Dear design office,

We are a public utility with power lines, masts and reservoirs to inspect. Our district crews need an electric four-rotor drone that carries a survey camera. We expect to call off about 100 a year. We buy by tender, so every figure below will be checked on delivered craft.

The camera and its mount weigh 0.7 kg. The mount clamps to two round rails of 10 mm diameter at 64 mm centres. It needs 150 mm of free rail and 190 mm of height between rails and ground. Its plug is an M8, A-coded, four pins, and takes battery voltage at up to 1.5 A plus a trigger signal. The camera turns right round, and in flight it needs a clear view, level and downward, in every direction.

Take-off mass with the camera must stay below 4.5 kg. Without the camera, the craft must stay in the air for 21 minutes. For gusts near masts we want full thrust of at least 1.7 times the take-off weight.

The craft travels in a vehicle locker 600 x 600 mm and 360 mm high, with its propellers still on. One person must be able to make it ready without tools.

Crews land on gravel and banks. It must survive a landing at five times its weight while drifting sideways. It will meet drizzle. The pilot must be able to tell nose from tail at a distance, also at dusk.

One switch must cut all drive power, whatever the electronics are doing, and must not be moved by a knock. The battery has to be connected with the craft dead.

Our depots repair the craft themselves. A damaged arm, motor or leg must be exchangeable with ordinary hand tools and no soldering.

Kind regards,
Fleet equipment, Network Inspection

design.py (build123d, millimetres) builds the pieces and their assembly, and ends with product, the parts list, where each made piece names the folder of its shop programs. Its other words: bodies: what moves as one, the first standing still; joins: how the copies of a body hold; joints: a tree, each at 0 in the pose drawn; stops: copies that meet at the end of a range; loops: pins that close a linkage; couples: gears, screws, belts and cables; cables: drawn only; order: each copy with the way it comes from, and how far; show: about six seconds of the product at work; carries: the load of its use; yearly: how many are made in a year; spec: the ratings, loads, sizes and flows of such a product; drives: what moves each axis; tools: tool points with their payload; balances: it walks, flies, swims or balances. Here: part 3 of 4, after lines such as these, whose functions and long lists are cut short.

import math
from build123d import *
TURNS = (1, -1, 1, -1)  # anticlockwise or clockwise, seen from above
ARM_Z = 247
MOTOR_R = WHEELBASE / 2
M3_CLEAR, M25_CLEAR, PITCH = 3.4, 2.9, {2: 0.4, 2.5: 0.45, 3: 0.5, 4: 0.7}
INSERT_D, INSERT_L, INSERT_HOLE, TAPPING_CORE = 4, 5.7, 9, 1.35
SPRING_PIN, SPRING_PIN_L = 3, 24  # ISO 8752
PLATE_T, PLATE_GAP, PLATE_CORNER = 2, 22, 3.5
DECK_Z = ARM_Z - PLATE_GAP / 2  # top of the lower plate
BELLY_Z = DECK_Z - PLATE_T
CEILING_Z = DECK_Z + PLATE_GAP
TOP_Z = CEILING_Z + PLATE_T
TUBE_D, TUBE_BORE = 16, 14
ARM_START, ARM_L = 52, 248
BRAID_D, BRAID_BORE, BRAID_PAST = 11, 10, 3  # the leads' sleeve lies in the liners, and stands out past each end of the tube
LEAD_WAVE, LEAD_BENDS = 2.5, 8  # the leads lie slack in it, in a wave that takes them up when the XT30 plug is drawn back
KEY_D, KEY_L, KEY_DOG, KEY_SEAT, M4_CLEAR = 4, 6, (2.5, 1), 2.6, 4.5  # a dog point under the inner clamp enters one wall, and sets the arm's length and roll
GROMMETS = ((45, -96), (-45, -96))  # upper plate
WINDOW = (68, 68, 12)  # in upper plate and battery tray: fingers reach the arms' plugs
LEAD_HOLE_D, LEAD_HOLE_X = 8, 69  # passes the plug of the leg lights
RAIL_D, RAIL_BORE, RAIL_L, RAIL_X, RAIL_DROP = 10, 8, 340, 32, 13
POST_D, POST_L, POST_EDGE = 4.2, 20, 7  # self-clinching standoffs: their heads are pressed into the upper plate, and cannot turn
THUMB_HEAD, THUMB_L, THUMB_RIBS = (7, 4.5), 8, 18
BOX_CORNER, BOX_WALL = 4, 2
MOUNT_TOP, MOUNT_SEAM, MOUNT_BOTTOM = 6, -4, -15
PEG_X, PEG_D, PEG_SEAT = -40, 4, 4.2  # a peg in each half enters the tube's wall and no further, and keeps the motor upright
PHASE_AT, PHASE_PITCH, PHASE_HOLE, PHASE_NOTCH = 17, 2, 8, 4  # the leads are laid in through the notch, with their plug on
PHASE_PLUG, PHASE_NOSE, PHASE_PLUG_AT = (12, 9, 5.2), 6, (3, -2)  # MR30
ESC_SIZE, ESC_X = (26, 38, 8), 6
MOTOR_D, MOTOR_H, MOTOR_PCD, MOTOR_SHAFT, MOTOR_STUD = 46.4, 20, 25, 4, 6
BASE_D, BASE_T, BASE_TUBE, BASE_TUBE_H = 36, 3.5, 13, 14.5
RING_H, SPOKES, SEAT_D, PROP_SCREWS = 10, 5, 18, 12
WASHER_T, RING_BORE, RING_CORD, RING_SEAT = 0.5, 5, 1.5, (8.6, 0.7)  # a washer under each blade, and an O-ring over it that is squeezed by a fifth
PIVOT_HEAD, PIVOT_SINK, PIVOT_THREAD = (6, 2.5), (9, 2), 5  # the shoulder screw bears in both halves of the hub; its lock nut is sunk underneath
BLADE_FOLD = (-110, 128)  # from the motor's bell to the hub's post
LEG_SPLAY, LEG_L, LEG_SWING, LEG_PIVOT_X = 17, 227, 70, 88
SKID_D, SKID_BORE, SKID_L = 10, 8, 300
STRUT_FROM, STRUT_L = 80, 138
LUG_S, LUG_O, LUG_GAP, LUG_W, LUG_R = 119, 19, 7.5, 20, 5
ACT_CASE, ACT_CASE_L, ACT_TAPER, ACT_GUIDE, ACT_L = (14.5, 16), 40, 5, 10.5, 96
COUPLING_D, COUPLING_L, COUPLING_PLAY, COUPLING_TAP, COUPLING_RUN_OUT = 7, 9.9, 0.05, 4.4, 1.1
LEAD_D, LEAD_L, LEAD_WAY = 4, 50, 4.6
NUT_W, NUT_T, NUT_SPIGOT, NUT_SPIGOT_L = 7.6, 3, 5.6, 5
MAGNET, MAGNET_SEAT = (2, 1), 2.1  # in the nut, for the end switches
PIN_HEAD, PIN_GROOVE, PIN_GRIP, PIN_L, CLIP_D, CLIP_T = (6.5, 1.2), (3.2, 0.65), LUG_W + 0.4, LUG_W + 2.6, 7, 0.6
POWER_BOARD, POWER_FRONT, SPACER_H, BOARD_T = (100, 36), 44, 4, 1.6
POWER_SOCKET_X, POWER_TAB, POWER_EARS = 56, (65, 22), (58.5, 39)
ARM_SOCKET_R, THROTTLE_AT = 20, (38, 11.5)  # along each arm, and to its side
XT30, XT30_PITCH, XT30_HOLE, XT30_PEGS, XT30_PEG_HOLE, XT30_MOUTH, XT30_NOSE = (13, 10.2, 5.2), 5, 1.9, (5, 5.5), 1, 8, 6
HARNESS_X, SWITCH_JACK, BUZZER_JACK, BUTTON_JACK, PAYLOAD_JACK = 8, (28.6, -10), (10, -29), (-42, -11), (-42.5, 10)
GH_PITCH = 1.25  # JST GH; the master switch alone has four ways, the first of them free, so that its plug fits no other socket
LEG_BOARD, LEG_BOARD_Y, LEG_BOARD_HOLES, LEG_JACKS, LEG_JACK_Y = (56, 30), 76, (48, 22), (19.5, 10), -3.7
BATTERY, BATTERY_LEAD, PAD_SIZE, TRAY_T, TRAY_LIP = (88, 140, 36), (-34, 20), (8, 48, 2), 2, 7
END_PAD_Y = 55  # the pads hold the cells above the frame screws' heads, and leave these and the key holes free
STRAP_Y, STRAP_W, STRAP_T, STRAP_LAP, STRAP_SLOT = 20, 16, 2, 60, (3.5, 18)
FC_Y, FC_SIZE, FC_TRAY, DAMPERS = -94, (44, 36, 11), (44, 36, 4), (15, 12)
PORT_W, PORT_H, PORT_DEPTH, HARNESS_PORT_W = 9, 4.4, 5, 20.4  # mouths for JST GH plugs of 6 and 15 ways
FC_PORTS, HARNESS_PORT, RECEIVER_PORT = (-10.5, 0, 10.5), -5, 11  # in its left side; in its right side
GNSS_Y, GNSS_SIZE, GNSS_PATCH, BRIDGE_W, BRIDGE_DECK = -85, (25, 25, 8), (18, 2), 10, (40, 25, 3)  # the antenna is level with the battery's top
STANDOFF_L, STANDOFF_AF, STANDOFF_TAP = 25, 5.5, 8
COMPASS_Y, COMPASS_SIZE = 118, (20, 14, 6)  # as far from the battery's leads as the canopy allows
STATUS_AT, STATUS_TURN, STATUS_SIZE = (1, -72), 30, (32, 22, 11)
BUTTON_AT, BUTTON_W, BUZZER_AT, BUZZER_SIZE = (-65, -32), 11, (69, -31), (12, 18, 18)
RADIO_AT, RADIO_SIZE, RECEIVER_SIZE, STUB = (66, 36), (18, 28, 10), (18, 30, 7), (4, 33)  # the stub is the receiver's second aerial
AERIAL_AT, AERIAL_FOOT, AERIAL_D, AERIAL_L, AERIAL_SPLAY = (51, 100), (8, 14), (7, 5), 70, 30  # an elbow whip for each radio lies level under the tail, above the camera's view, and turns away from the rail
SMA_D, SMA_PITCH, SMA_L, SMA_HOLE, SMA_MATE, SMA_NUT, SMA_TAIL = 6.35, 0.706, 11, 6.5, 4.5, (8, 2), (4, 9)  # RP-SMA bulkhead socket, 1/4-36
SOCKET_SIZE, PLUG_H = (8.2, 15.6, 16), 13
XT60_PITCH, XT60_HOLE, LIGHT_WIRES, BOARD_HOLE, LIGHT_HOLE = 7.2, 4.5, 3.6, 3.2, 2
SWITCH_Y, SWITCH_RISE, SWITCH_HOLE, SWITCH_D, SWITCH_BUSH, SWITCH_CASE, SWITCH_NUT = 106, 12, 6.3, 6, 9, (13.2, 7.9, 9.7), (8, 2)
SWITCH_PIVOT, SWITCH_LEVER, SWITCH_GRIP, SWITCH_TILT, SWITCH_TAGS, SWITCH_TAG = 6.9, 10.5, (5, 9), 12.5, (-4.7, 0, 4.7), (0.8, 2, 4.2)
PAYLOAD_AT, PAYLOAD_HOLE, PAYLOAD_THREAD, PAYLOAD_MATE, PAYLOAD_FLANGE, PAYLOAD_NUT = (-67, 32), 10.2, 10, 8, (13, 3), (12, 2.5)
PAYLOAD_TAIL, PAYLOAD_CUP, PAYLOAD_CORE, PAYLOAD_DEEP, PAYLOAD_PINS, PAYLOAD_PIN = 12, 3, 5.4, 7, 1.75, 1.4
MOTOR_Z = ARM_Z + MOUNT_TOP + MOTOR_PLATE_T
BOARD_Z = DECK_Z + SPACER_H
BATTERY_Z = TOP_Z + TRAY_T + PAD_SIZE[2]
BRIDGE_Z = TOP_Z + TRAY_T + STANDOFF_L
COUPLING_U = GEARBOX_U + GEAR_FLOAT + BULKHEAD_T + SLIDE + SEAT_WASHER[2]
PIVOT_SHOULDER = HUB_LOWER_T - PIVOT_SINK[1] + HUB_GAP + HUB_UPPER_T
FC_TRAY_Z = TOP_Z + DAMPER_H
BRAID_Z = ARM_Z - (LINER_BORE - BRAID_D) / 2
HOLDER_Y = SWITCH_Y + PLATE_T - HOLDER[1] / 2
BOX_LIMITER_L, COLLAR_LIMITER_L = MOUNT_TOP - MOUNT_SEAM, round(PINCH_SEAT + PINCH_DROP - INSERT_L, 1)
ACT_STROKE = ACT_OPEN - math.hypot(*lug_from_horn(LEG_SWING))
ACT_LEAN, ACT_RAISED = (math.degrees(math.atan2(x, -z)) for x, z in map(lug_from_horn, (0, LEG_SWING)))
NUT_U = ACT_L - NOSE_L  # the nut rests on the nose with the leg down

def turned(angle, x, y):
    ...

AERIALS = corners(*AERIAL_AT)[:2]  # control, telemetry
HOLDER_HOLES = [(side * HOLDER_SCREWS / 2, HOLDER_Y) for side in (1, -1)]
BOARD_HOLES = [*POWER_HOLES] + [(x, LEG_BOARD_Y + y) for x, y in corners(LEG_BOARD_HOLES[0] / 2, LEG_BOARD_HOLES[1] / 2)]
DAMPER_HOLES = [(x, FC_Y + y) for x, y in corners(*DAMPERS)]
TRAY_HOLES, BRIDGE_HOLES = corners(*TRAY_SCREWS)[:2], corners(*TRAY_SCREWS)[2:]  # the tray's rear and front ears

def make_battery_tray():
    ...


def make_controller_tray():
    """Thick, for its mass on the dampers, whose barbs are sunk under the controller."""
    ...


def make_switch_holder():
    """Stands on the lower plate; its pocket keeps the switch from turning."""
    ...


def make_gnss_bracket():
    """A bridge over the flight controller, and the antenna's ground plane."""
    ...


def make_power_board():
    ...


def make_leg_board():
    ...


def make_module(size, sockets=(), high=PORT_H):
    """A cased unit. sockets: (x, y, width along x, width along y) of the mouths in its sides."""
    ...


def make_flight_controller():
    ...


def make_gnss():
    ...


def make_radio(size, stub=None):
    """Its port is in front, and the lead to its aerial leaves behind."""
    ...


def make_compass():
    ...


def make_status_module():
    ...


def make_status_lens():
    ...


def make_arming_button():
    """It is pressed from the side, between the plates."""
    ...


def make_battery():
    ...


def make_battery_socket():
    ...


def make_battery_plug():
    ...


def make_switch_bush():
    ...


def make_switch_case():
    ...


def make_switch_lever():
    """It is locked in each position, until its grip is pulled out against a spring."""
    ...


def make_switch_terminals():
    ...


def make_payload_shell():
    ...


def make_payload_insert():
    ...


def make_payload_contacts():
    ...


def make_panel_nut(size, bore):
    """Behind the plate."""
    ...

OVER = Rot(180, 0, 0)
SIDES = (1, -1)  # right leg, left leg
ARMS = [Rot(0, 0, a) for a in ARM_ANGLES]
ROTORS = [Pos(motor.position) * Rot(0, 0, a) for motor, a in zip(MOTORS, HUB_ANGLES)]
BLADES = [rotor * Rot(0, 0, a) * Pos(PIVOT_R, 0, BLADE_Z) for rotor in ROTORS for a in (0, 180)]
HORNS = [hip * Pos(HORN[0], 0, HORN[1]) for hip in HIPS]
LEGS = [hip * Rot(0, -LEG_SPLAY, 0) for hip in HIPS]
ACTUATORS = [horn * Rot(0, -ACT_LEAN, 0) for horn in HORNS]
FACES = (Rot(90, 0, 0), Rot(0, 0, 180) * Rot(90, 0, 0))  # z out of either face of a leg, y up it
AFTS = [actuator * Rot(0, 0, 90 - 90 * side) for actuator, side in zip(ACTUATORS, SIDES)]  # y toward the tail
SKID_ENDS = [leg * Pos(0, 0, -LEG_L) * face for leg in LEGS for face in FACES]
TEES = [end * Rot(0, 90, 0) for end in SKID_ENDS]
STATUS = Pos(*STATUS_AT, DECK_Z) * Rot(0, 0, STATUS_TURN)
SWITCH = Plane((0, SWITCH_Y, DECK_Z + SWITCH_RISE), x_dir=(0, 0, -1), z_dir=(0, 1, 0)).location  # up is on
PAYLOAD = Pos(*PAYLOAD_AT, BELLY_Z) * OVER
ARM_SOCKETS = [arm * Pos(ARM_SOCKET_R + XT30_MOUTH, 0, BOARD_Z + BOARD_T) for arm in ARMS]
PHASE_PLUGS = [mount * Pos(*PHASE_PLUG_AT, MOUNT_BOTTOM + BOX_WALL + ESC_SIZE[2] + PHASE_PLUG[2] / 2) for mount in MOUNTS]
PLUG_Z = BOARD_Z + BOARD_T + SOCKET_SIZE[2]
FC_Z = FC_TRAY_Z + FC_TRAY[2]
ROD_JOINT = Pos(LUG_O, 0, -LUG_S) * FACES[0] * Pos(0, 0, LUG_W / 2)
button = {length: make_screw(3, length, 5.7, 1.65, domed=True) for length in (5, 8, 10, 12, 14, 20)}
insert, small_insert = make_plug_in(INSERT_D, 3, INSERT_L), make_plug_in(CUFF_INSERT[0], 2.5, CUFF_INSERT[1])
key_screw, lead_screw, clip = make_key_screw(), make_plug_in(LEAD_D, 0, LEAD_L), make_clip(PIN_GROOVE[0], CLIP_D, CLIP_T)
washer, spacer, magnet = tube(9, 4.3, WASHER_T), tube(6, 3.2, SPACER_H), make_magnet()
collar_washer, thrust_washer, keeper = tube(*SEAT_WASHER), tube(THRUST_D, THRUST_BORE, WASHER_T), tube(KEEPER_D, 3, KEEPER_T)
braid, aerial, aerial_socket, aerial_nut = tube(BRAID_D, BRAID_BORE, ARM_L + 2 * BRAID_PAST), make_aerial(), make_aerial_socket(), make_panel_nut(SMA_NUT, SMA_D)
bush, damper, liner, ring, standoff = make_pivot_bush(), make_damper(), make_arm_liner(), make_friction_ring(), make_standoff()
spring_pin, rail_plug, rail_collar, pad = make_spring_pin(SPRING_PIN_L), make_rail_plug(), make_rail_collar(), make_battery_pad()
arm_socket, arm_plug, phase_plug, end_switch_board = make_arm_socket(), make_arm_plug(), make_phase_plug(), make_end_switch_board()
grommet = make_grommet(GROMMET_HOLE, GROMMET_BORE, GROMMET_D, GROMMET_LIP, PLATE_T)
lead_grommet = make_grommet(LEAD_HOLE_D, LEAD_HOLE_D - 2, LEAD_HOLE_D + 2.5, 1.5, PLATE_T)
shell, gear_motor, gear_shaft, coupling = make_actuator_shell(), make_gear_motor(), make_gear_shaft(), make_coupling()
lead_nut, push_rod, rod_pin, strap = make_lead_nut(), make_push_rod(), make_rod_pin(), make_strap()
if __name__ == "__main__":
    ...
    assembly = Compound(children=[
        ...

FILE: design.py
        *[p * Pos(0, 0, -COUPLING_U) * coupling for p in ACTUATORS],  # Coupling
        *[p * Pos(0, 0, -COUPLING_U) * collar_washer for p in ACTUATORS],  # Collar washer
        *[p * Pos(0, 0, -COUPLING_U - COUPLING_L - WASHER_T) * thrust_washer for p in ACTUATORS],  # Thrust washer
        *[p * Pos(0, 0, COUPLING_TAP - COUPLING_U - COUPLING_L) * lead_screw for p in ACTUATORS],  # Lead screw
        *[p * Pos(0, 0, -NUT_U) * lead_nut for p in AFTS],  # Lead nut
        *[p * Pos(0, NUT_W / 2 - MAGNET[1], NUT_T / 2 - NUT_U) * FACES[1] * magnet for p in AFTS],  # Nut magnet
        *[p * FACES[1] * Pos(0, 0, ACT_GUIDE / 2) * end_switch_board for p in AFTS],  # End switch board
        *[p * Pos(0, 0, -NUT_U) * push_rod for p in ACTUATORS],  # Push rod
        *[p * ROD_JOINT * rod_pin for p in LEGS],  # Rod pin
        *[p * ROD_JOINT * Pos(0, 0, -PIN_GRIP - (PIN_GROOVE[1] + CLIP_T) / 2) * clip for p in LEGS],  # Pin clip

        Pos(0, 0, BOARD_Z) * make_power_board(),  # Power board-1
        Pos(0, LEG_BOARD_Y, BOARD_Z) * make_leg_board(),  # Leg board-1
        *[Pos(x, y, DECK_Z) * spacer for x, y in BOARD_HOLES],  # Board spacer
        *[Pos(x, y, BELLY_Z) * OVER * button[14] for x, y in BOARD_HOLES],  # Board screw
        Pos(POWER_SOCKET_X, 0, BOARD_Z + BOARD_T) * Rot(0, 0, 90) * make_battery_socket(),  # Battery socket-1
        Pos(POWER_SOCKET_X, 0, PLUG_Z) * Rot(0, 0, 90) * make_battery_plug(),  # Battery plug-1
        *[p * arm_socket for p in ARM_SOCKETS],  # Arm socket
        *[p * arm_plug for p in ARM_SOCKETS],  # Arm plug
        Pos(0, HOLDER_Y, DECK_Z) * make_switch_holder(),  # Switch holder-1
        *[Pos(x, y, DECK_Z) * OVER * insert for x, y in HOLDER_HOLES],  # Insert
        *[Pos(x, y, BELLY_Z) * OVER * button[8] for x, y in HOLDER_HOLES],  # Bracket screw
        SWITCH * make_switch_bush(),  # Master switch bush-1
        SWITCH * make_switch_case(),  # Master switch case-1
        SWITCH * make_switch_lever(),  # Master switch lever-1
        SWITCH * make_switch_terminals(),  # Master switch terminals-1
        SWITCH * OVER * make_panel_nut(SWITCH_NUT, SWITCH_D),  # Master switch nut-1
        PAYLOAD * make_payload_shell(),  # Payload socket shell-1
        PAYLOAD * make_payload_insert(),  # Payload socket insert-1
        PAYLOAD * make_payload_contacts(),  # Payload socket contacts-1
        PAYLOAD * make_panel_nut(PAYLOAD_NUT, PAYLOAD_THREAD + 0.08),  # Payload socket nut-1
        Pos(0, 0, TOP_Z) * make_battery_tray(),  # Battery tray-1
        *[Pos(x, y, TOP_Z + TRAY_T) * button[10] for x, y in TRAY_HOLES],  # Tray screw
        *[Pos(side * (WINDOW[0] + PAD_SIZE[0]) / 2, 0, TOP_Z + TRAY_T) * pad for side in SIDES],  # Battery pad
        *[Pos(0, side * END_PAD_Y, TOP_Z + TRAY_T) * Rot(0, 0, 90) * pad for side in SIDES],  # Battery pad
        Pos(0, 0, BATTERY_Z) * make_battery(),  # Battery-1
        *[Pos(0, side * STRAP_Y, (CEILING_Z + BATTERY_Z + BATTERY[2]) / 2) * strap for side in SIDES],  # Battery strap
        *[Pos(x, y, CEILING_Z + PLATE_T / 2) * grommet for x, y in GROMMETS],  # Grommet
        *[Pos(side * LEAD_HOLE_X, 0, BELLY_Z + PLATE_T / 2) * lead_grommet for side in SIDES],  # Lead grommet
        *[Pos(x, y, CEILING_Z + PLATE_T / 2) * lead_grommet for x, y in AERIALS],  # Lead grommet
        *[Pos(x, y, TOP_Z) * damper for x, y in DAMPER_HOLES],  # Damper
        Pos(0, FC_Y, FC_TRAY_Z) * make_controller_tray(),  # Controller tray-1
        Pos(0, FC_Y, FC_Z) * make_flight_controller(),  # Flight controller-1
        *[Pos(x, y, TOP_Z + TRAY_T) * standoff for x, y in BRIDGE_HOLES],  # Bracket standoff
        Pos(0, GNSS_Y, BRIDGE_Z) * make_gnss_bracket(),  # GNSS bracket-1
        *[Pos(x, y, CEILING_Z) * OVER * button[10] for x, y in BRIDGE_HOLES],  # Tray screw
        *[Pos(x, y, BRIDGE_Z + PLATE_T) * button[8] for x, y in BRIDGE_HOLES],  # Bracket screw
        Pos(0, GNSS_Y, BRIDGE_Z + PLATE_T) * make_gnss(),  # GNSS receiver-1

        Pos(0, COMPASS_Y, TOP_Z) * make_compass(),  # Compass-1
        Pos(-RADIO_AT[0], -RADIO_AT[1], TOP_Z) * make_radio(RADIO_SIZE),  # Telemetry radio-1
        Pos(*RADIO_AT, TOP_Z) * make_radio(RECEIVER_SIZE, STUB),  # Control receiver-1
        *[Pos(x, y, DECK_Z) * aerial_socket for x, y in AERIALS],  # Aerial socket
        *[Pos(x, y, DECK_Z) * aerial_nut for x, y in AERIALS],  # Aerial nut
        Pos(*AERIALS[0], DECK_Z - SMA_L + SMA_MATE) * Rot(0, 0, -AERIAL_SPLAY) * aerial,  # Control aerial-1
        Pos(*AERIALS[1], DECK_Z - SMA_L + SMA_MATE) * Rot(0, 0, AERIAL_SPLAY) * aerial,  # Telemetry aerial-1
        STATUS * make_status_module(),  # Status module-1
        STATUS * Pos(-3, 0.5 - STATUS_SIZE[1] / 2, STATUS_SIZE[2] / 2) * make_status_lens(),  # Status lens-1
        Pos(*BUTTON_AT, DECK_Z) * make_arming_button(),  # Arming button-1
        Pos(*BUZZER_AT, DECK_Z) * make_module(BUZZER_SIZE),  # Buzzer-1
    ])


# ======== Product
def copies(name, count, group=0):
    """The names of the group-th set of count copies."""
    return [f"{name}-{group * count + k + 1}" for k in range(count)]


def one(name, k):
    return f"{name}-{k + 1}"


def spot(place, x=0, y=0, z=0):
    return [round(v, 3) for v in (place * Pos(x, y, z)).position]


def way(place, x=0, y=0, z=1):
    return [round(v, 5) for v in ((place * Pos(x, y, z)).position - place.position).normalized()]


def put(names, side=None, travel=40, **more):
    return {"put": [names] if isinstance(names, str) else names, **({"from": list(side), "travel": travel} if side else {}), **more}


def thread(d, start, end, male=False, pitch=None):
    return {"male": male, "d": d, "pitch": pitch or PITCH[d], "from": list(start), "to": list(end)}


def made(folder, material, finish, **more):
    return {"folder": folder, "material": material, "finish": finish, **more}


def unit(name, material, finish, grams, **more):
    return {"bought": name, "material": material, "finish": finish, "grams": grams, **more}


def standard(name, material, finish):
    return {"bought": name, "material": material, "finish": finish}


def screw(name, finish="blackened steel"):
    """Stainless, bright or blackened. Each of these that goes into metal without a lock nut is set with thread lock."""
    return standard(name, "stainless steel A2", finish)


def carbon_tube(d, bore, length, drilled=""):
    return unit(f"roll-wrapped carbon fibre tube {d} x {bore}, cut to {length}{drilled}", "carbon fibre", CARBON, round(1.55e-3 * math.pi * (d * d - bore * bore) / 4 * length, 1))


ABOVE, BELOW, AHEAD, ASTERN = (0, 0, 1), (0, 0, -1), (0, -1, 0), (0, 1, 0)
ALUMINIUM, NYLON = "aluminium 6061-T6", "PA12"
CARBON, BLACK, BLACK_ANODISED, RED_ANODISED = "#2e2e30 plastic", "#1d1d1f plastic", "#1b1b1d anodised", "#a32019 anodised"
OUTRUNNER = "brushless outrunner motor 4006, 380 KV, 18 slots, 24 poles, 25.2 V 16 A, shaft 4, sensorless"
GEAR_MOTOR = "micro metal gear motor N20 high power, 12 V, 50:1, 650 rpm, 0.016 N m, with suppression capacitor"
STATUS_UNIT = "status lamp and USB module 5 V"
TOGGLE = "miniature toggle switch with locking lever (pull to unlock), sealed IP67, potted terminals, bush M6 x 0.75, on-on, SPDT, 3 A"
M8_SOCKET = "circular connector M8 A, 4 pins, panel, front mount, 30 V, 3 A"
FOLDING_BLADE = "carbon fibre folding propeller blade 16.2 x 5.3, root 12 x 4, bore 4, in weighed pairs"
AERIAL_THREAD = thread(SMA_D, (0, 0, 0), (0, 0, -SMA_MATE), pitch=SMA_PITCH)
SWITCH_PARTS = [f"Master switch {part}-1" for part in ("bush", "case", "terminals", "lever")]
MOTOR_PARTS = ("Motor base", "Motor stator", "Motor winding", "Motor shaft", "Motor magnet ring", "Motor bell")

pieces = {
    "Lower plate": made("lower_plate", ALUMINIUM, BLACK_ANODISED),
    "Upper plate": made("upper_plate", ALUMINIUM, BLACK_ANODISED),
    "Canopy": made("canopy", "ASA", "#2c2e31 plastic"),
    "Arm clamp": made("arm_clamp", ALUMINIUM, RED_ANODISED),
    "Rail hanger": made("rail_hanger", ALUMINIUM, BLACK_ANODISED),
    "Mount upper": made("mount_upper", NYLON, BLACK),
    "Mount lower": made("mount_lower", NYLON, BLACK),
    "Mount cover": made("mount_cover", NYLON, BLACK),
    "Motor plate": made("motor_plate", ALUMINIUM, BLACK_ANODISED),
    "Front hub lower": made("hub_lower", ALUMINIUM, "#6e1f48 anodised"),
    "Rear hub lower": made("hub_lower", ALUMINIUM, BLACK_ANODISED),
    "Front hub upper": made("hub_upper", ALUMINIUM, "#6e1f48 anodised"),
    "Rear hub upper": made("hub_upper", ALUMINIUM, BLACK_ANODISED),
    "Leg cheek": made("leg_cheek", ALUMINIUM, RED_ANODISED),
    "Leg axle": made("leg_axle", "stainless steel 303", "stainless steel"),
    "Leg socket": made("leg_socket", NYLON, "#28282a plastic"),
    "Tee half": made("tee_half", ALUMINIUM, "aluminium"),
    "Sleeve core": made("sleeve_core", "foam", "#b02a2c foam"),
    "Skid sleeve": made("skid_sleeve", "foam", "#242425 foam"),
    "Skid cap": made("skid_cap", "rubber EPDM", "black rubber"),
    "Actuator shell": made("actuator_shell", NYLON, "#28282a plastic"),
    "Coupling": made("coupling", "brass C360", "brass", threads=[thread(LEAD_D, (0, 0, -COUPLING_L), (0, 0, COUPLING_TAP - COUPLING_L))]),
    "Lead nut": made("lead_nut", "brass C360", "brass", threads=[thread(LEAD_D, (0, 0, NUT_T), (0, 0, -NUT_SPIGOT_L))]),
    "Push rod": made("push_rod", ALUMINIUM, "aluminium"),
    "Rod pin": made("rod_pin", "stainless steel 303", "stainless steel"),
    "Battery tray": made("battery_tray", NYLON, BLACK),
    "Controller tray": made("controller_tray", ALUMINIUM, BLACK_ANODISED),
    "Switch holder": made("switch_holder", NYLON, BLACK),
    "GNSS bracket": made("gnss_bracket", ALUMINIUM, BLACK_ANODISED),
    "Power board": made("power_board", "FR4", "green"),
    "Leg board": made("leg_board", "FR4", "green"),
    "Light board": made("light_board", "FR4", "red"),
    "Rear light board": made("rear_light_board", "FR4", "green"),
    "End switch board": made("end_switch_board", "FR4", "black"),

    "Propeller blade CCW": unit(f"{FOLDING_BLADE}, anticlockwise", "carbon fibre", "#4e4e50 plastic", 12),
    "Propeller blade CW": unit(f"{FOLDING_BLADE}, clockwise", "carbon fibre", "#4e4e50 plastic", 12),
    "Arm": carbon_tube(TUBE_D, TUBE_BORE, ARM_L, f", drilled {KEY_SEAT} through one wall and {PEG_SEAT} across"),
    "Strut": carbon_tube(TUBE_D, TUBE_BORE, STRUT_L, f", cross-drilled {SPRING_PIN}"),
    "Skid": carbon_tube(SKID_D, SKID_BORE, SKID_L),
    "Payload rail": carbon_tube(RAIL_D, RAIL_BORE, RAIL_L),
    "Motor base": unit(OUTRUNNER, "aluminium 7075", BLACK_ANODISED, 8, threads=[thread(3, (*turned(a, MOTOR_PCD / 2, 0), 0), (*turned(a, MOTOR_PCD / 2, 0), BASE_T)) for a in (45, 135, 225, 315)]),
    "Motor stator": unit(OUTRUNNER, "silicon steel", "#6a6e70 paint", 19),
    "Motor winding": unit(OUTRUNNER, "copper", "copper", 14),
    "Motor bearing": unit(OUTRUNNER, "bearing steel", "steel", 1),
    "Motor shaft": unit(OUTRUNNER, "steel", "steel", 3),
    "Motor magnet ring": unit(OUTRUNNER, "steel and neodymium alloy", "#232327 paint", 19),
    "Motor bell": unit(OUTRUNNER, "aluminium 7075", BLACK_ANODISED, 5, threads=[thread(3, (0, side * PROP_SCREWS / 2, MOTOR_H), (0, side * PROP_SCREWS / 2, BASE_TUBE_H + 0.8)) for side in SIDES]),
    "Speed controller": unit("brushless speed controller 40 A, 6S 25.2 V, motor current limited to 16 A, with heat spreader and MR30 socket", "FR4 and aluminium", "#33475b anodised", 26),
    "Phase plug": unit("MR30 plug, 3 poles, 30 A", "PA6 and brass", "#e0b020 plastic", 1.3),
    "Gear motor": unit(GEAR_MOTOR, "steel", "zinc steel", 8.5),
    "Gear motor shaft": unit(GEAR_MOTOR, "steel", "steel", 1.3),
    "Battery": unit("lithium polymer battery 6S 22.2 V 8 Ah 178 Wh, 15 C, with protection board and thermistor", "lithium polymer cells in shrink film", "#2a4f8f plastic", 1020),
    "Battery socket": unit("XT60 board socket 60 A", "PA6 and brass", "#e0b020 plastic", 4),
    "Battery plug": unit("XT60 anti-spark plug 60 A", "PA6 and brass", "#e0b020 plastic", 5),
    "Arm socket": unit("XT30 board socket, angled, 30 A", "PA6 and brass", "#e0b020 plastic", 1.5),
    "Arm plug": unit("XT30 plug 30 A", "PA6 and brass", "#e0b020 plastic", 1),
    "Master switch bush": unit(TOGGLE, "brass", "nickel plated", 1.7, threads=[thread(SWITCH_D, (0, 0, 0.5), (0, 0, SWITCH_BUSH), male=True, pitch=0.75)]),
    "Master switch case": unit(TOGGLE, "thermoset plastic", "black plastic", 1.2),
    "Master switch lever": unit(TOGGLE, "brass", "chrome", 1.5),
    "Master switch terminals": unit(TOGGLE, "brass", "tinned", 0.18),
    "Master switch nut": unit("panel nut M6 x 0.75, 8 across flats", "brass", "nickel plated", 0.4, threads=[thread(SWITCH_D, (0, 0, -PLATE_T - SWITCH_NUT[1]), (0, 0, -PLATE_T), pitch=0.75)]),
    "Payload socket shell": unit(M8_SOCKET, "brass, nickel plated", "nickel", 5, threads=[thread(PAYLOAD_THREAD, (0, 0, -PAYLOAD_TAIL), (0, 0, 0), male=True, pitch=0.75),
                                 thread(PAYLOAD_MATE, (0, 0, PAYLOAD_FLANGE[1] - PAYLOAD_DEEP), (0, 0, PAYLOAD_FLANGE[1]), pitch=1)]),
    "Payload socket insert": unit(M8_SOCKET, "pa66", "black plastic", 0.7),
    "Payload socket contacts": unit(M8_SOCKET, "brass, gold plated", "gold", 0.6),
    "Payload socket nut": unit(M8_SOCKET, "brass, nickel plated", "nickel", 1, threads=[thread(PAYLOAD_THREAD, (0, 0, -PLATE_T - PAYLOAD_NUT[1]), (0, 0, -PLATE_T), pitch=0.75)]),
    "Battery strap": unit("hook-and-loop strap 16 x 2 x 330", "fabric", "black fabric", 5, flexible=True),
    "Flight controller": unit("flight controller 5 V 1.5 W with gyros, accelerometers and barometer", "FR4 in an ABS case", "#d8d8d8 plastic", 22),
    "GNSS receiver": unit("GNSS receiver 5 V with patch antenna", "FR4 and ceramic", "#b9a58a plastic", 12),
    "Compass": unit("compass module 5 V", "FR4 in an ABS case", "#55585c plastic", 3),
    "Telemetry radio": unit("telemetry radio 915 MHz 5 V 100 mW with MMCX aerial socket", "FR4 in an ABS case", "#55585c plastic", 11),
    "Control receiver": unit("2.4 GHz diversity control receiver 5 V with stub antenna and MMCX aerial socket", "FR4 in an ABS case", "#55585c plastic", 6),
    "Control aerial": unit("rubber elbow whip antenna 2.4 GHz, 70 long, RP-SMA with free-turning nut", "TPE and brass", "black rubber", 5, threads=[AERIAL_THREAD]),
    "Telemetry aerial": unit("rubber elbow whip antenna 915 MHz, 70 long, RP-SMA with free-turning nut", "TPE and brass", "black rubber", 5, threads=[AERIAL_THREAD]),
    "Aerial socket": unit("RP-SMA bulkhead socket on an RG178 lead with MMCX plug", "brass, nickel plated", "nickel", 3.5,
                          threads=[thread(SMA_D, (0, 0, 0), (0, 0, -SMA_L), male=True, pitch=SMA_PITCH)]),
    "Aerial nut": unit("panel nut 1/4-36, 8 across flats", "brass, nickel plated", "nickel", 0.4, threads=[thread(SMA_D, (0, 0, -PLATE_T - SMA_NUT[1]), (0, 0, -PLATE_T), pitch=SMA_PITCH)]),
    "Status module": unit(STATUS_UNIT, "FR4 in an ABS case", "#303236 plastic", 8),
    "Status lens": unit(STATUS_UNIT, "PC", "#c9c6b8 plastic", 0.2),
    "Arming button": unit("lit arming push button 5 V", "PC", "#c4502e plastic", 2),
    "Buzzer": unit("piezo buzzer module 5 V", "ABS", BLACK, 4),
    "Leg LED": unit("red surface-mount LED with 5 mm dome lens, 2.1 V 60 mA", "epoxy", "#ff3048 plastic", 0.1),
    "Rear leg LED": unit("green surface-mount LED with 5 mm dome lens, 3.1 V 60 mA", "epoxy", "#30d060 plastic", 0.1),
    "Rail bush": unit("rubber grommet for a 15 mm hole, 15 x 9.5, 6 mm panel", "rubber EPDM", "black rubber", 1.7, flexible=True),
    "Rail collar": unit("clamp collar 10 x 18 x 6 with M2 pinch screw, aluminium", "aluminium", BLACK_ANODISED, 2.9),
    "Grommet": unit("rubber grommet for a 20 mm hole, 20 x 15, 2 mm panel", "rubber EPDM", "black rubber", 1.7, flexible=True),
    "Lead grommet": unit("rubber grommet for an 8 mm hole, 8 x 6, 2 mm panel", "rubber EPDM", "black rubber", 0.25, flexible=True),
    "Phase grommet": unit("slit rubber grommet for an 8 mm hole, 8 x 6, 2 mm panel", "rubber EPDM", "black rubber", 0.25, flexible=True),
    "Battery pad": unit("self-adhesive anti-slip battery pad 8 x 48 x 2", "silicone", "black rubber", 0.9),
    "Damper": unit("hollow silicone damper ball 10 x 8 for 5 mm holes, 20 Shore A, 0.25 N/mm", "silicone", "#3f76c0 rubber", 0.3, flexible=True),
    "Pivot bush": unit("flanged plain bush 6 x 8 x 6, flange 12, plastic", "filled pa6 with solid lubricant", "dark grey plastic", 0.28),
    "Friction washer": unit("ptfe washer M4, 4.3 x 9 x 0.5", "PTFE", "white plastic", 0.05),
    "Thrust washer": unit("ptfe washer 4.2 x 7 x 0.5", "PTFE", "white plastic", 0.03),
    "Friction ring": standard(f"ORING {RING_BORE}x{RING_CORD}", "rubber EPDM", "black rubber"),
    "Collar washer": unit("large washer ISO 7093 M3, 3.2 x 9 x 0.8, stainless", "stainless steel A2", "stainless steel", 0.35),
    "Arm liner": unit("flanged nylon cable bushing for a 14 mm hole, bore 12", "PA6", BLACK, 0.4),
    "Lead sleeve": unit("silicone-coated glass fibre braided sleeving, bore 10, cut to 254", "silicone and glass fibre", "black rubber", 5.7, flexible=True),
    "Rail plug": unit("round tube end plug for tube 10 x 1", "LDPE", "#2e2e30 plastic", 0.3),
    "Box sleeve": unit(f"aluminium round spacer M3 x {BOX_LIMITER_L:g}, plain, outside 5", "aluminium", "aluminium", 0.31),
    "Collar sleeve": unit(f"aluminium round spacer M3 x {COLLAR_LIMITER_L:g}, plain, outside 5", "aluminium", "aluminium", 0.19),
    "Arm key screw": unit("set screw with dog point ISO 4028 M4 x 6, with thread lock", "stainless steel A2", "stainless steel", 0.4,
                          threads=[thread(KEY_D, (0, 0, 0), (0, 0, KEY_DOG[1] - KEY_L), male=True)]),
    "Canopy post": standard(f"STANDOFF M3x{POST_L}", "stainless steel 303", "stainless steel"),
    "Retaining washer": unit("nylon retaining washer for M3, 7 x 0.5", "PA6", BLACK, 0.02, flexible=True),
    "Strut pin": unit("slotted spring pin ISO 8752 3 x 24, heavy duty, stainless", "stainless spring steel", "stainless steel", 0.8, flexible=True),
    "Nut magnet": standard(f"MAGNET {MAGNET[0]}x{MAGNET[1]}", "neodymium alloy", "nickel"),
    "Bracket standoff": unit("hexagon standoff M3 x 25, female-female, 5.5 across flats, brass", "brass", "brass", 4.8,
                             threads=[thread(3, (0, 0, 0), (0, 0, STANDOFF_TAP)), thread(3, (0, 0, STANDOFF_L), (0, 0, STANDOFF_L - STANDOFF_TAP))]),
    "Collar screw": unit("socket cap screw M3 x 12 with captive washer", "stainless steel A2", "blackened steel", 1.1, threads=[thread(3, (0, 0, 0), (0, 0, WASHER_T - 12), male=True)]),
    "Canopy screw": unit("knurled thumb screw M3 x 8, head 7 x 4.5, with nylon locking patch", "brass", "blackened brass", 1.8, threads=[thread(3, (0, 0, 0), (0, 0, -THUMB_L), male=True)]),
    "Board spacer": unit("round spacer M3 x 4, bore 3.2, outside 6, nylon", "PA6", "white plastic", 0.1),
    "Pivot screw": unit("shoulder screw 4 x 10, M3, low head, stainless", "stainless steel", "stainless steel", 1.8,
                        threads=[thread(3, (0, 0, -PIVOT_SHOULDER), (0, 0, -PIVOT_SHOULDER - PIVOT_THREAD), male=True)]),
    "Pivot nut": standard("ISO10511 M3", "stainless steel A2", "stainless steel"),
    "Lead screw": standard(f"ROD M{LEAD_D}x{LEAD_L}", "stainless steel A2", "stainless steel"),  # greased for life with PTFE grease
    "Frame screw": screw("ISO7380 M3x8"),
    "Clamp screw": screw("ISO4762 M3x16"),
    "Lock nut": standard("ISO10511 M3", "stainless steel A2", "stainless steel"),
    "Hanger screw": screw("ISO7380 M2.5x6", "stainless steel"),
    "Insert": standard(f"INSERT M3x{INSERT_L}", "brass", "brass"),
    "Inner box screw": screw("ISO4762 M3x20", "stainless steel"),
    "Outer box screw": screw("ISO7380 M3x20", "stainless steel"),
    "Motor screw": screw("ISO7380 M3x5"),
    "Hub screw": screw("ISO4762 M3x12"),
    "Axle screw": screw("ISO7380 M3x12"),
    "Cuff screw": screw("ISO4762 M2.5x10"),
    "Cuff insert": standard("INSERT M2.5x4", "brass", "brass"),
    "Tee screw": screw("ISO4762 M2.5x8", "stainless steel"),
    "Light screw": screw("TAPPING 1.7x6.5", "stainless steel"),
    "Shell screw": screw("TAPPING 1.7x6.5", "stainless steel"),
    "Pin clip": standard("DIN6799 3.2", "stainless spring steel", "stainless steel"),
    "Board screw": screw("ISO7380 M3x14"),
    "Tray screw": screw("ISO7380 M3x10"),
    "Bracket screw": screw("ISO7380 M3x8"),
}

bodies, joins, joints, stops, loops, couples, drives, cables, order = {"frame": []}, [], [], [], [], [], [], [], []
ROTOR_NAMES = [f"{where} rotor" for where in ("front left", "front right", "rear right", "rear left")]
LEG_NAMES = ("right leg", "left leg")
propeller_steps = []

for k, rotor in enumerate(ROTOR_NAMES):
    hubs = [one(f"{'Front' if k < 2 else 'Rear'} hub {half}", k % 2) for half in ("lower", "upper")]
    blades = copies(f"Propeller blade {'CCW' if TURNS[k] > 0 else 'CW'}", 2, k // 2)
    rings, washers, pivots, nuts = (copies(name, 2, k) for name in ("Friction ring", "Friction washer", "Pivot screw", "Pivot nut"))
    bodies[rotor] = [*(one(part, k) for part in MOTOR_PARTS[3:]), *hubs, *copies("Hub screw", 2, k), *rings, *washers, *pivots, *nuts]
    joints.append({"name": rotor, "type": "hinge", "on": "frame", "moves": rotor, "at": spot(ROTORS[k]), "axis": [0, 0, 1]})
    # 0.025 N m an ampere: the propeller takes 0.19 N m in hover, at 3500 rpm. The speed controller holds the motor to 16 A, the peak: in still air 5100 rpm and 19 N.
    # The speed is its overspeed limit, which only a rotor that the airflow unloads can reach.
    drives.append({"joint": rotor, "by": [one("Motor stator", k), one("Motor magnet ring", k)], "rated": 0.25, "peak": 0.39, "speed": 37200, "brake": False})
    for i, name in enumerate(blades):
        fold = f"{rotor} blade {i + 1}"
        bodies[fold] = [name]
        joints.append({"name": fold, "type": "hinge", "on": rotor, "moves": fold, "at": spot(BLADES[2 * k + i]), "axis": [0, 0, TURNS[k]],
                       "range": list(BLADE_FOLD), "holds_by": [rings[i], name]})
    joins += [[one("Arm", k), half, "clamp"] for half in (*copies("Arm clamp", 2, k), *copies("Arm clamp", 2, k + 4))]
    halves, sleeves, liners = [one("Mount upper", k), one("Mount lower", k)], copies("Box sleeve", 4, k) + copies("Collar sleeve", 2, k), [one("Arm liner", k), one("Arm liner", k + 4)]
    joins += [[name, half, "glue"] for name in (one("Arm", k), *sleeves) for half in halves]  # epoxy
    joins += [[name, one("Mount cover", k), "press"] for name in copies("Insert", 4, k)]  # the inserts are knurled and melted in
    joins += [[name, one("Mount lower", k), "press"] for name in copies("Insert", 2, k + 8)]
    joins += [[name, one("Arm", k), "press"] for name in liners]
    joins += [[one("Lead sleeve", k), name, "glue"] for name in liners]  # a bead of soft silicone; the outer one grips the leads too, and at the root they slide
    joins.append([one("Arm socket", k), "Power board-1", "solder"])
    joins += [[one("Arm plug", k), one("Arm socket", k), "press"], [one("Phase plug", k), one("Speed controller", k), "press"]]  # held by their sprung contacts
    joins.append([one("Speed controller", k), one("Mount cover", k), "glue"])  # double-sided tape
    order += [
        {"group": f"motor {k + 1}", "steps": [put([*(one(part, k) for part in MOTOR_PARTS), *copies("Motor bearing", 2, k)]),
                                             put(one("Motor plate", k), BELOW), put(copies("Motor screw", 4, k), BELOW), put(one("Phase grommet", k), BELOW)]},
        {"group": f"tube {k + 1}", "steps": [put(one("Arm", k)), put(liners[0], way(ARMS[k], -1, 0, 0)), put(liners[1], way(ARMS[k], 1, 0, 0))]},
        {"group": f"cover {k + 1}", "steps": [put(one("Mount cover", k)), put(copies("Insert", 4, k), ABOVE), put(one("Speed controller", k), ABOVE)]},
        {"group": f"arm {k + 1}", "steps": [
            put(halves[1]), put(copies("Insert", 2, k + 8), BELOW), put(sleeves, ABOVE), put(f"@tube {k + 1}", ABOVE), put(halves[0], ABOVE), put(copies("Collar screw", 2, k), ABOVE),
            put(one("Lead sleeve", k), in_place="threaded"), put(f"@cover {k + 1}", BELOW),  # the speed controller's leads are drawn through, sleeved and with their plugs on
            put(one("Phase plug", k), path=[spot(ARMS[k], y=PHASE_NOSE + 1), [0, 0, 30]]), put(f"@motor {k + 1}", ABOVE),
            put(copies("Inner box screw", 2, k) + copies("Outer box screw", 2, k), ABOVE, 50),
            put(copies("Arm clamp", 2, k), BELOW), put(one("Arm key screw", k), BELOW), put(copies("Arm clamp", 2, k + 4), ABOVE),
            put(copies("Clamp screw", 2, k), BELOW), put(copies("Clamp screw", 2, k + 4), ABOVE)]},
        {"group": f"propeller {k + 1}", "steps": [put(hubs[1]), put(pivots, ABOVE), put(rings, BELOW), put(blades, BELOW), put(washers, BELOW), put(hubs[0], BELOW), put(nuts, BELOW)]}]
    propeller_steps += [put(f"@propeller {k + 1}", ABOVE), put(copies("Hub screw", 2, k), ABOVE)]

for k, leg in enumerate(LEG_NAMES):
    case, rod, spindle = f"{leg} actuator", f"{leg} stroke", f"{leg} screw"
    shells, tees, ends = copies("Actuator shell", 2, k), copies("Tee half", 2, k), SKID_ENDS[2 * k:2 * k + 2]
    across, back = way(LEGS[k], 0, -1, 0), way(LEGS[k], 0, 1, 0)
    singles = ("Leg socket", "Cuff screw", "Cuff insert", "Strut", "Strut pin", "Skid", "Light board", "Rear light board", "Rod pin", "Pin clip")
    pairs = ("Pivot bush", "Tee half", "Sleeve core", "Skid sleeve", "Skid cap", "Light screw")
    bodies[leg] = [*(one(name, k) for name in singles), *(c for name in pairs for c in copies(name, 2, k)), *copies("Light screw", 2, k + 2),
                   *copies("Tee screw", 4, k), *copies("Leg LED", 3, k), *copies("Rear leg LED", 3, k)]
    bodies[case] = [*shells, one("Gear motor", k), one("End switch board", k), *copies("Shell screw", 4, k)]
    bodies[rod] = [one("Push rod", k), one("Lead nut", k), one("Nut magnet", k)]
    bodies[spindle] = [one(name, k) for name in ("Gear motor shaft", "Collar washer", "Coupling", "Lead screw", "Thrust washer")]
    joints += [
        {"name": case, "type": "hinge", "on": "frame", "moves": case, "at": spot(HORNS[k]), "axis": across, "range": [-0.05, round(ACT_RAISED - ACT_LEAN + 0.05, 2)], "lifted": True},
        {"name": rod, "type": "slide", "on": case, "moves": rod, "at": spot(ACTUATORS[k], z=-NUT_U), "axis": way(ACTUATORS[k]), "range": [0, round(ACT_STROKE, 2)], "lifted": True},
        {"name": spindle, "type": "hinge", "on": case, "moves": spindle, "at": spot(ACTUATORS[k], z=-COUPLING_U), "axis": way(ACTUATORS[k])},
        {"name": leg, "type": "hinge", "on": "frame", "moves": leg, "at": spot(LEGS[k]), "axis": across, "range": [0, LEG_SWING], "lifted": True}]
    stops += [{"joint": rod, "at": at, "between": [one("Lead nut", k), shells[0]]} for at in (0, round(ACT_STROKE, 2))]
    loops.append({"between": [rod, leg], "at": spot(LEGS[k], LUG_O, 0, -LUG_S), "axis": across})
    couples.append({"follows": spindle, "drive": rod, "ratio": -360 / PITCH[LEAD_D], "between": [one("Lead screw", k), one("Lead nut", k)]})
    # Greased thread and thrust washer take 0.7 N mm a newton: 0.016 N m gives 23 N, and 12 N if the thread runs dry; the leg asks 7 N. The screw locks itself.
    drives.append({"joint": rod, "by": [one("Gear motor", k), one("Gear motor shaft", k)], "rated": 16, "peak": 39, "speed": 7.5, "brake": False})
    joins += [[one("Strut", k), holder, "clamp"] for holder in (one("Leg socket", k), *tees)] + [[one("Skid", k), tee_half, "clamp"] for tee_half in tees]
    joins += [[name, one("Leg socket", k), "press"] for name in (*copies("Pivot bush", 2, k), one("Strut pin", k))]
    joins.append([one("Cuff insert", k), one("Leg socket", k), "press"])  # knurled and melted in
    joins += [[name, one("Skid", k), "press"] for name in copies("Sleeve core", 2, k) + copies("Skid cap", 2, k)]  # stretched over the tube
    joins += [[a, b, "glue"] for a, b in zip(copies("Skid sleeve", 2, k), copies("Sleeve core", 2, k))]
    joins += [[name, one(board, k), "solder"] for board, lamps in (("Light board", "Leg LED"), ("Rear light board", "Rear leg LED")) for name in copies(lamps, 3, k)]
    joins += [[one("Nut magnet", k), one("Lead nut", k), "glue"], [one("End switch board", k), shells[k], "glue"]]  # the board, with its lead already plugged in
    joins += [[one("Lead nut", k), one("Push rod", k), "glue"], [one("Lead screw", k), one("Coupling", k), "glue"]]  # retaining compound
    down, outward = way(ACTUATORS[k], z=-1), way(ACTUATORS[k], 1, 0, 0)
    order += [
        {"group": f"{leg} rod", "steps": [put(one("Push rod", k)), put(one("Lead nut", k), way(ACTUATORS[k])), put(one("Nut magnet", k), ASTERN)]},
        {"group": f"{leg} drive", "steps": [put([one("Gear motor", k), one("Gear motor shaft", k)]), put(one("Collar washer", k), down), put(one("Coupling", k), down),
                                          put(one("Lead screw", k), down), put(one("Thrust washer", k), down, 60), put(f"@{leg} rod", down)]},
        {"group": f"{leg} unit", "steps": [put(shells[0]), put(f"@{leg} drive", across), put(shells[1], across),
                                         put(copies("Shell screw", 2, 2 * k), back), put(copies("Shell screw", 2, 2 * k + 1), across), put(one("End switch board", k), ASTERN)]},
        {"group": f"{leg} light", "steps": [put(one("Light board", k)), put(copies("Leg LED", 3, k), AHEAD)]},
        {"group": f"{leg} rear light", "steps": [put(one("Rear light board", k)), put(copies("Rear leg LED", 3, k), ASTERN)]},
        {"group": f"{leg} gear", "steps": [
            put(one("Leg socket", k)), put(one("Cuff insert", k), back), *(put(name, way(end)) for name, end in zip(copies("Pivot bush", 2, k), ends)),
            put(one("Strut", k), way(LEGS[k], z=-1), 60), put(one("Strut pin", k), AHEAD), put(one("Cuff screw", k), across),
            put(tees[0], way(TEES[2 * k])), put(one("Skid", k), way(TEES[2 * k + 1])), put(tees[1], way(TEES[2 * k + 1])),
            *(put(copies("Tee screw", 2, 2 * k + i), way(TEES[2 * k + i])) for i in (0, 1)),
            *(put(one(name, 2 * k + i), way(end), 140) for i, end in enumerate(ends) for name in ("Sleeve core", "Skid sleeve", "Skid cap")),
            put(f"@{leg} light", AHEAD), put(copies("Light screw", 2, k), AHEAD), put(f"@{leg} rear light", ASTERN), put(copies("Light screw", 2, k + 2), ASTERN),
            put(f"@{leg} unit", outward), put(one("Rod pin", k), across), put(one("Pin clip", k), way(LEGS[k], -1, 0, 0), 4),
            put([one("Leg axle", k), one("Leg axle", k + 2)], across),
            *(step for i, end in enumerate(ends) for step in (put(one("Leg cheek", 2 * k + i), way(end)),
                                                             put([one("Axle screw", 2 * k + i), one("Axle screw", 2 * k + i + 4)], way(end))))]}]

# The rails are pushed through rubber bushes, which they spread into the hangers, and are kept lengthwise by the collars
joins += [[one("Rail bush", k), one("Rail hanger", k), "press"] for k in range(4)]
joins += [[one("Payload rail", k), one("Rail bush", i), "press"] for k, pair in enumerate(((0, 3), (1, 2))) for i in pair]
joins += [[one("Payload rail", k), name, "clamp"] for k in range(2) for name in copies("Rail collar", 2, k)]
joins += [[one("Rail plug", k), one("Payload rail", k % 2), "press"] for k in range(4)]
joins += [[name, "Upper plate-1", "press"] for name in copies("Canopy post", 4)]
joins += [[one("Retaining washer", k), one("Canopy screw", k), "press"] for k in range(4)]
joins += [[name, "Switch holder-1", "press"] for name in copies("Insert", 2, 12)]  # knurled and melted in
joins += [[name, held, "tie"] for name in copies("Battery strap", 2) for held in ("Battery-1", "Upper plate-1")]  # drawn tight, and closed by hook and loop
joins.append(["Battery socket-1", "Power board-1", "solder"])
joins.append(["Battery plug-1", "Battery socket-1", "press"])  # held by its sprung contacts and pulled by hand
# The pads and these units are stuck on with double-sided tape
joins += [[name, "Battery tray-1", "glue"] for name in copies("Battery pad", 4)]
joins += [["Flight controller-1", "Controller tray-1", "glue"], ["GNSS receiver-1", "GNSS bracket-1", "glue"], ["Compass-1", "Upper plate-1", "glue"],
          ["Telemetry radio-1", "Upper plate-1", "glue"], ["Control receiver-1", "Upper plate-1", "glue"],
          ["Status module-1", "Lower plate-1", "glue"], ["Arming button-1", "Lower plate-1", "glue"], ["Buzzer-1", "Lower plate-1", "glue"]]
joins.append(["Payload socket insert-1", "Payload socket shell-1", "glue"])  # the socket comes potted
LEVER_Y, LEVER_Z = turned(SWITCH_TILT, 2 * SWITCH_LEVER, 0)  # hole and nut follow the leaning lever
bodies["master switch"] = SWITCH_PARTS[3:]
joints.append({"name": "master switch", "type": "hinge", "on": "frame", "moves": "master switch", "at": spot(SWITCH, z=SWITCH_PIVOT), "axis": way(SWITCH, 0, 1, 0),
               "range": [0, 2 * SWITCH_TILT], "holds_by": [SWITCH_PARTS[3], SWITCH_PARTS[0]]})
order += [
    *({"group": f"hanger {k + 1}", "steps": [put(one("Rail hanger", k)), put(one("Rail bush", k), AHEAD)]} for k in range(4)),
    {"group": "power", "steps": [put("Power board-1"), put(["Battery socket-1", *copies("Arm socket", 4)], ABOVE)]},
    {"group": "switch", "steps": [put("Switch holder-1"), put(copies("Insert", 2, 12), BELOW), put(SWITCH_PARTS, path=[[0, -SWITCH_BUSH, 0], [0, -LEVER_Y, -LEVER_Z]]),
                                  put("Master switch nut-1", path=[[0, SWITCH_BUSH - PLATE_T, 0], [0, LEVER_Y, LEVER_Z]])]},
    {"group": "canopy", "steps": [put("Canopy-1"), put(copies("Canopy screw", 4), ABOVE), put(copies("Retaining washer", 4), BELOW)]},
    {"group": "top deck", "steps": [
        put("Upper plate-1"), put(copies("Canopy post", 4), BELOW), put(copies("Grommet", 2) + copies("Lead grommet", 2, 1) + copies("Damper", 4), ABOVE),
        put(["Battery tray-1", "Controller tray-1"], ABOVE), put(copies("Tray screw", 2) + copies("Bracket standoff", 2), ABOVE),
        put(copies("Lock nut", 11)[9:] + copies("Tray screw", 2, 1), BELOW)]},
    put("Lower plate-1"), put(copies("Lead grommet", 2), ABOVE), put([f"@hanger {k + 1}" for k in range(4)], BELOW), put(copies("Hanger screw", 8), ABOVE),
    put("@switch", ABOVE), put(copies("Bracket screw", 2), BELOW), put(copies("Aerial socket", 2), ABOVE), put(copies("Aerial nut", 2), BELOW),
    put([f"Payload socket {part}-1" for part in ("shell", "insert", "contacts")], BELOW), put("Payload socket nut-1", ABOVE),
    put(copies("Board screw", 9), BELOW), put(copies("Board spacer", 9), ABOVE), put(["@power", "Leg board-1"], ABOVE), put(copies("Lock nut", 9), ABOVE),
    put(["Status module-1", "Status lens-1"], ABOVE), put(["Arming button-1", "Buzzer-1"], ABOVE),
    *(put(f"@arm {k + 1}", ABOVE, 60) for k in range(4)), *(put(f"@{leg} gear", (side, 0, 0), 60) for leg, side in zip(LEG_NAMES, SIDES)),
    put(copies("Frame screw", 24), BELOW, 10), *(put(one("Arm plug", k), path=[spot(arm, XT30_NOSE + 1), [0, 0, 30]]) for k, arm in enumerate(ARMS)),
    put("@top deck", ABOVE), put(copies("Frame screw", 24, 1), ABOVE), put(copies("Battery pad", 4), ABOVE),
    put(copies("Rail collar", 4), BELOW), put(copies("Payload rail", 2), AHEAD, 300), put(copies("Rail plug", 2), AHEAD), put(copies("Rail plug", 2, 1), ASTERN),
    put(["Flight controller-1", "Compass-1", "Telemetry radio-1", "Control receiver-1"], ABOVE),
    put("GNSS bracket-1", ABOVE), put(["GNSS receiver-1", *copies("Bracket screw", 2, 1)], ABOVE), put(["Control aerial-1", "Telemetry aerial-1"], BELOW),
    *propeller_steps,
    put(copies("Battery strap", 2), in_place="threaded"), put("Battery-1", ABOVE), put("Battery plug-1", ABOVE),  # with the master switch off
    put("@canopy", ABOVE, 60)]

# Service, with canopy and battery out and the top deck left on
#   an arm: pull its two plugs through the middle window, slacken its four clamp screws through the key holes, back the key screw out two turns, and draw it out
#   a leg or an actuator: pull its plug through the rear window, and undo its axle's two screws and the rod's pin
#   a speed controller or a motor: undo the four box screws; the leads come out of the arm or the plate's notch with their plugs on

# Supply rails
#   22.2 V (25.2 full), about 20 A in hover and 49 A at full thrust (54 A from a flat pack): battery, XT60 plug, the master switch's three MOSFETs, shunt and planes
#   of the power board, an XT30 plug and a sleeved 16 AWG pair for each arm; the battery's protection board cuts off a short circuit
#   12 V, 1.5 A: converter on the power board behind a 1.5 A fuse, by the link to the leg board, whose six cores run straight across, way 1 to way 6;
#   it is plugged into both boards before they are screwed down
#   3.3 V, the level of the flight controller's pulses: regulator on the leg board, for its controller and the Hall switches
#   5 V, 1 A: converter on the power board behind a 1 A fuse of its own, by the harness to the flight controller
#   payload, 22.2 V behind a 2 A fuse: by two cores a pole, one to each 1 A contact of the plug, to the M8 socket, with the flight controller's trigger line
# Loads and inputs
#   each rotor motor, held to 16 A: its 40 A speed controller, by three phase leads and an MR30 plug; throttle from the flight controller, by the harness,
#   the power board and a lead in the arm
#   each gear motor, limited to 0.5 A: a bridge on the leg board, by a pair through the actuator's notch
#   each actuator's two Hall switches: an input of the leg board, by a three-core lead. They tell it that the leg is within 4 mm of stroke of its upper or lower stop;
#   there it slows the motor and stops it at 0.3 A, so that the nut meets its stop gently and comes free again
#   the red and the green light board of each leg, 30 mA each: a switch and a 0.2 A polyfuse on the leg board, by a pair that forks in the leg socket
#   satellite receiver and compass, radios and status module: ports of the flight controller; arming button and buzzer: by the power board and the harness
#   each radio's aerial: by a coaxial lead through a grommet to its socket in the lower plate
#   The master switch cuts every drive and rail, whatever the flight controller does. Its two contacts set and reset a latch at the MOSFETs' gates, by three cores in a four-way plug:
#   with a broken lead the power stays on in flight, and cannot be switched on at the start. The arming button and the radio's kill command stop the speed
#   controllers through the flight controller.
def cable(d, colour, *points):
    cables.append({"d": d, "finish": f"{colour} rubber", "through": [[body, list(at), list(along)] for body, at, along in points]})


def fixed(place, *rows, body="frame"):
    """Points of a cable, each (x, y, z, dx, dy, dz) as seen from that place."""
    return [(body, spot(place, *row[:3]), way(place, *row[3:])) for row in rows]


HERE, PAD_Z, PORT_Z = Location(), BOARD_Z + BOARD_T, FC_Z + FC_SIZE[2] / 2
JACK_Z, ESC_Z, ESC_R = PAD_Z + 2, ARM_Z + MOUNT_BOTTOM + BOX_WALL + ESC_SIZE[2] - 1.5, MOTOR_R + ESC_X - ESC_SIZE[0] / 2
BRAID_R, PHASE_Z = (ARM_START - BRAID_PAST, ARM_START + ARM_L + BRAID_PAST), PHASE_PLUGS[0].position.Z
WAVE = [(BRAID_R[0] + k * (BRAID_R[1] - BRAID_R[0]) / LEAD_BENDS, BRAID_Z - LEAD_WAVE * (-1) ** k) for k in range(LEAD_BENDS + 1)]
for p in ARMS:
    for colour, side in (("red", -1), ("black", 1)):
        cable(2.6, colour, *fixed(p, (ARM_SOCKET_R + XT30_MOUTH + XT30[0], side * XT30_PITCH / 2, PAD_Z + XT30[2] / 2, 1, 0, 0),
                                  *((r, side * 1.35, z - 0.5, 1, 0, 0) for r, z in WAVE), (ESC_R, side * 3.3, ESC_Z, 1, 0, 0)))
    cable(1.5, "white", *fixed(p, (*THROTTLE_AT, PAD_Z, 0, 0, 1), (*THROTTLE_AT, PAD_Z + 2, 0, 0, 1), (THROTTLE_AT[0] + 1, THROTTLE_AT[1] - 5, ARM_Z + 1.6, 0.25, -1, 0),
                               *((r, 0, z + 1.7, 1, 0, 0) for r, z in WAVE), (ESC_R, 0, ESC_Z, 1, 0, 0)))
    for t in (-PHASE_PITCH, 0, PHASE_PITCH):  # a whole turn of slack round the socket, so that the plug goes in with the motor held clear
        x, end, bend = MOTOR_R + PHASE_AT + t, MOTOR_R + PHASE_PLUG_AT[0] + t, 7
        r, far, near, z = bend + t, end - 2 * (bend + t), PHASE_PLUG_AT[1] + PHASE_PLUG[1], ARM_Z + 1
        cable(1.6, "black", *fixed(p, (x, 0, MOTOR_Z + BASE_T + 0.3, 0, 0, -1), (x, 0, z + 5, 0, 0, -1), (x, -bend, z - 1, 0, -1, 0), (x - r, -bend - r, z, -1, 0, 0),
                                   (far + r, -bend - r, z, -1, 0, 0), (far, -bend, z, 0, 1, 0), (far, near, z - 1, 0, 1, -0.1), (far + r, near + r, PHASE_Z + 1, 1, 0, -0.1),
                                   (end, near, PHASE_Z, 0, -1, 0)))
for colour, side in (("red", -1), ("black", 1)):
    x, top = POWER_SOCKET_X + side * XT60_PITCH / 2, BATTERY_Z + BATTERY_LEAD[1]
    cable(3.6, colour, *fixed(HERE, (x, 0, PLUG_Z + PLUG_H, 0, 0, 1), (x, PLUG_Z + PLUG_H - top, top, 0, -1, 0), (x, BATTERY_LEAD[0], top, 0, -1, 0)))

PORT_X, (GROMMET_X, GROMMET_Y) = FC_SIZE[0] / 2 - PORT_DEPTH, GROMMETS[0]
cable(4, "black", *fixed(HERE, (PORT_X, FC_Y + HARNESS_PORT, PORT_Z, 1, 0, 0), (GROMMET_X - 12, FC_Y + HARNESS_PORT, PORT_Z, 1, 0, 0),
                         (GROMMET_X + 2, GROMMET_Y - 1, TOP_Z, 0, 0, -1), (GROMMET_X - 7, GROMMET_Y + 9.5, 246, -0.65, 0.75, 0), (23.5, -65.5, 244.5, -0.65, 0.75, 0),
                         (HARNESS_X + 4, -POWER_FRONT - 9, JACK_Z, -0.65, 0.75, 0), (HARNESS_X, 2 - POWER_FRONT, JACK_Z, 0, 1, 0)))
cable(2, "black", *fixed(HERE, (-PORT_X, FC_Y + FC_PORTS[0], PORT_Z, -1, 0, 0), (11 - GROMMET_X, FC_Y + FC_PORTS[0], PORT_Z, -1, 0, 0),
                         (-GROMMET_X, GROMMET_Y - 3, PORT_Z - 11, 0, 0, -1), (-GROMMET_X, GROMMET_Y - 3, CEILING_Z - 1, 0, 0, -1), (9 - GROMMET_X, GROMMET_Y, 248, 1, 0.4, -0.2),
                         (*spot(STATUS, 1.5 - STATUS_SIZE[0] / 2, 0, STATUS_SIZE[2] / 2), *way(STATUS, 1, 0, 0))))
cable(1.8, "black", *fixed(HERE, (-PORT_X, FC_Y + FC_PORTS[1], PORT_Z, -1, 0, 0), (-36, FC_Y + FC_PORTS[1], PORT_Z, -1, 0, 0), (-57, -70, 268, -0.5, 1, -0.2),
                           (-RADIO_AT[0], -RADIO_AT[1] - RADIO_SIZE[1] / 2 - 2, TOP_Z + RADIO_SIZE[2] / 2, 0, 1, 0),
                           (-RADIO_AT[0], -RADIO_AT[1] - RADIO_SIZE[1] / 2 + PORT_DEPTH, TOP_Z + RADIO_SIZE[2] / 2, 0, 1, 0)))
cable(1.8, "black", *fixed(HERE, (PORT_X, FC_Y + RECEIVER_PORT, PORT_Z, 1, 0, 0), (38, FC_Y + RECEIVER_PORT - 1, PORT_Z, 1, 0, 0), (57, -67, 267, 0.7, 1, -0.2), (72, -35, 264, 0, 1, 0),
                           (72, -3, 264, 0, 1, 0), (RADIO_AT[0], RADIO_AT[1] - RECEIVER_SIZE[1] / 2 - 1, TOP_Z + RECEIVER_SIZE[2] / 2, 0, 1, 0),
                           (RADIO_AT[0], RADIO_AT[1] - RECEIVER_SIZE[1] / 2 + PORT_DEPTH, TOP_Z + RECEIVER_SIZE[2] / 2, 0, 1, 0)))
GNSS_Z, COMPASS_Z = BRIDGE_Z + PLATE_T + (GNSS_SIZE[2] - GNSS_PATCH[1]) / 2, TOP_Z + COMPASS_SIZE[2] / 2  # one port serves both
cable(2, "black", *fixed(HERE, (-PORT_X, FC_Y + FC_PORTS[2] - 2.5, PORT_Z, -1, 0, 0), (-23, GNSS_Y - 1, PORT_Z, -1, 0, 0), (-31.5, GNSS_Y - 1, (PORT_Z + GNSS_Z) / 2, 0, 0, 1),
                         (-23, GNSS_Y - 1, GNSS_Z, 1, 0, 0), (PORT_DEPTH - GNSS_SIZE[0] / 2, GNSS_Y - 1, GNSS_Z, 1, 0, 0)))
cable(1.8, "black", *fixed(HERE, (-PORT_X, FC_Y + FC_PORTS[2], PORT_Z, -1, 0, 0), (-39, FC_Y + FC_PORTS[2], PORT_Z - 0.5, -1, 0, 0), (-50, -70, 273, 0, 1, 0), (-50, 66, 273, 0, 1, 0),
                           (-25, 88, 267, 1, 0.3, -0.1), (0, COMPASS_Y - COMPASS_SIZE[1] / 2 - 2, COMPASS_Z, 0, 1, 0), (0, COMPASS_Y - COMPASS_SIZE[1] / 2 + PORT_DEPTH, COMPASS_Z, 0, 1, 0)))
cable(2.4, "black", *fixed(HERE, (0, POWER_BOARD[0] / 2 - 2, JACK_Z, 0, 1, 0), (0, LEG_BOARD_Y - LEG_BOARD[1] / 2 + 2, JACK_Z, 0, 1, 0)))
cable(1.5, "black", *fixed(HERE, (BUZZER_AT[0] - BUZZER_SIZE[0] / 2, BUZZER_AT[1] + 6, DECK_Z + 12, -1, 0.5, 0.2), (52, -19.5, 252.5, -1, 0.1, 0.1), (30, -23, 253.5, -1, -0.25, 0),
                           (BUZZER_JACK[0] + 6, BUZZER_JACK[1] + 1.5, 252, -1, -0.25, -0.2), (*BUZZER_JACK, PAD_Z + 4, 0, 0, -1), (*BUZZER_JACK, PAD_Z, 0, 0, -1)))
cable(1.5, "black", *fixed(HERE, (BUTTON_AT[0] + 3, BUTTON_AT[1] + BUTTON_W / 2, DECK_Z + 8, 1, 0.8, 0.3), (-55, -19.5, 248.5, 1, 0.7, 0.3), (BUTTON_JACK[0] - 5, BUTTON_JACK[1] - 3, 251, 1, 0.6, 0),
                           (*BUTTON_JACK, PAD_Z + 3.5, 0, 0, -1), (*BUTTON_JACK, PAD_Z, 0, 0, -1)))
for tag, c in zip(SWITCH_TAGS, (-GH_PITCH, 0, GH_PITCH)):
    x, y = SWITCH_JACK[0] - GH_PITCH / 2 + c, SWITCH_JACK[1]
    cable(1, "black", *fixed(SWITCH, (tag, 0, -SWITCH_CASE[2] - SWITCH_TAG[2], 0, 0, -1)), *fixed(HERE, (c, 78, 251, 0, -1, 0), (c, 40, 252.5, 0, -1, 0),
          (x, y + 7, 252.5, 0, -1, 0), (x, y, PAD_Z + 4, 0, 0, -1), (x, y, PAD_Z, 0, 0, -1)))
for side, size, (x, y) in zip(SIDES, (RECEIVER_SIZE, RADIO_SIZE), AERIALS):
    z = TOP_Z + size[2] / 2
    cable(1.8, "black", *fixed(HERE, (side * RADIO_AT[0], side * RADIO_AT[1] + size[1] / 2 + 4, z, 0, 1, 0), (side * (RADIO_AT[0] - 1), 64, z + 1, -side * 0.2, 1, 0.1),
                               (x + side * 3, y - 7, TOP_Z + 8, -side * 0.45, 1, 0), (x, y, TOP_Z, 0, 0, -1), (x, y, DECK_Z + SMA_TAIL[1], 0, 0, -1)))
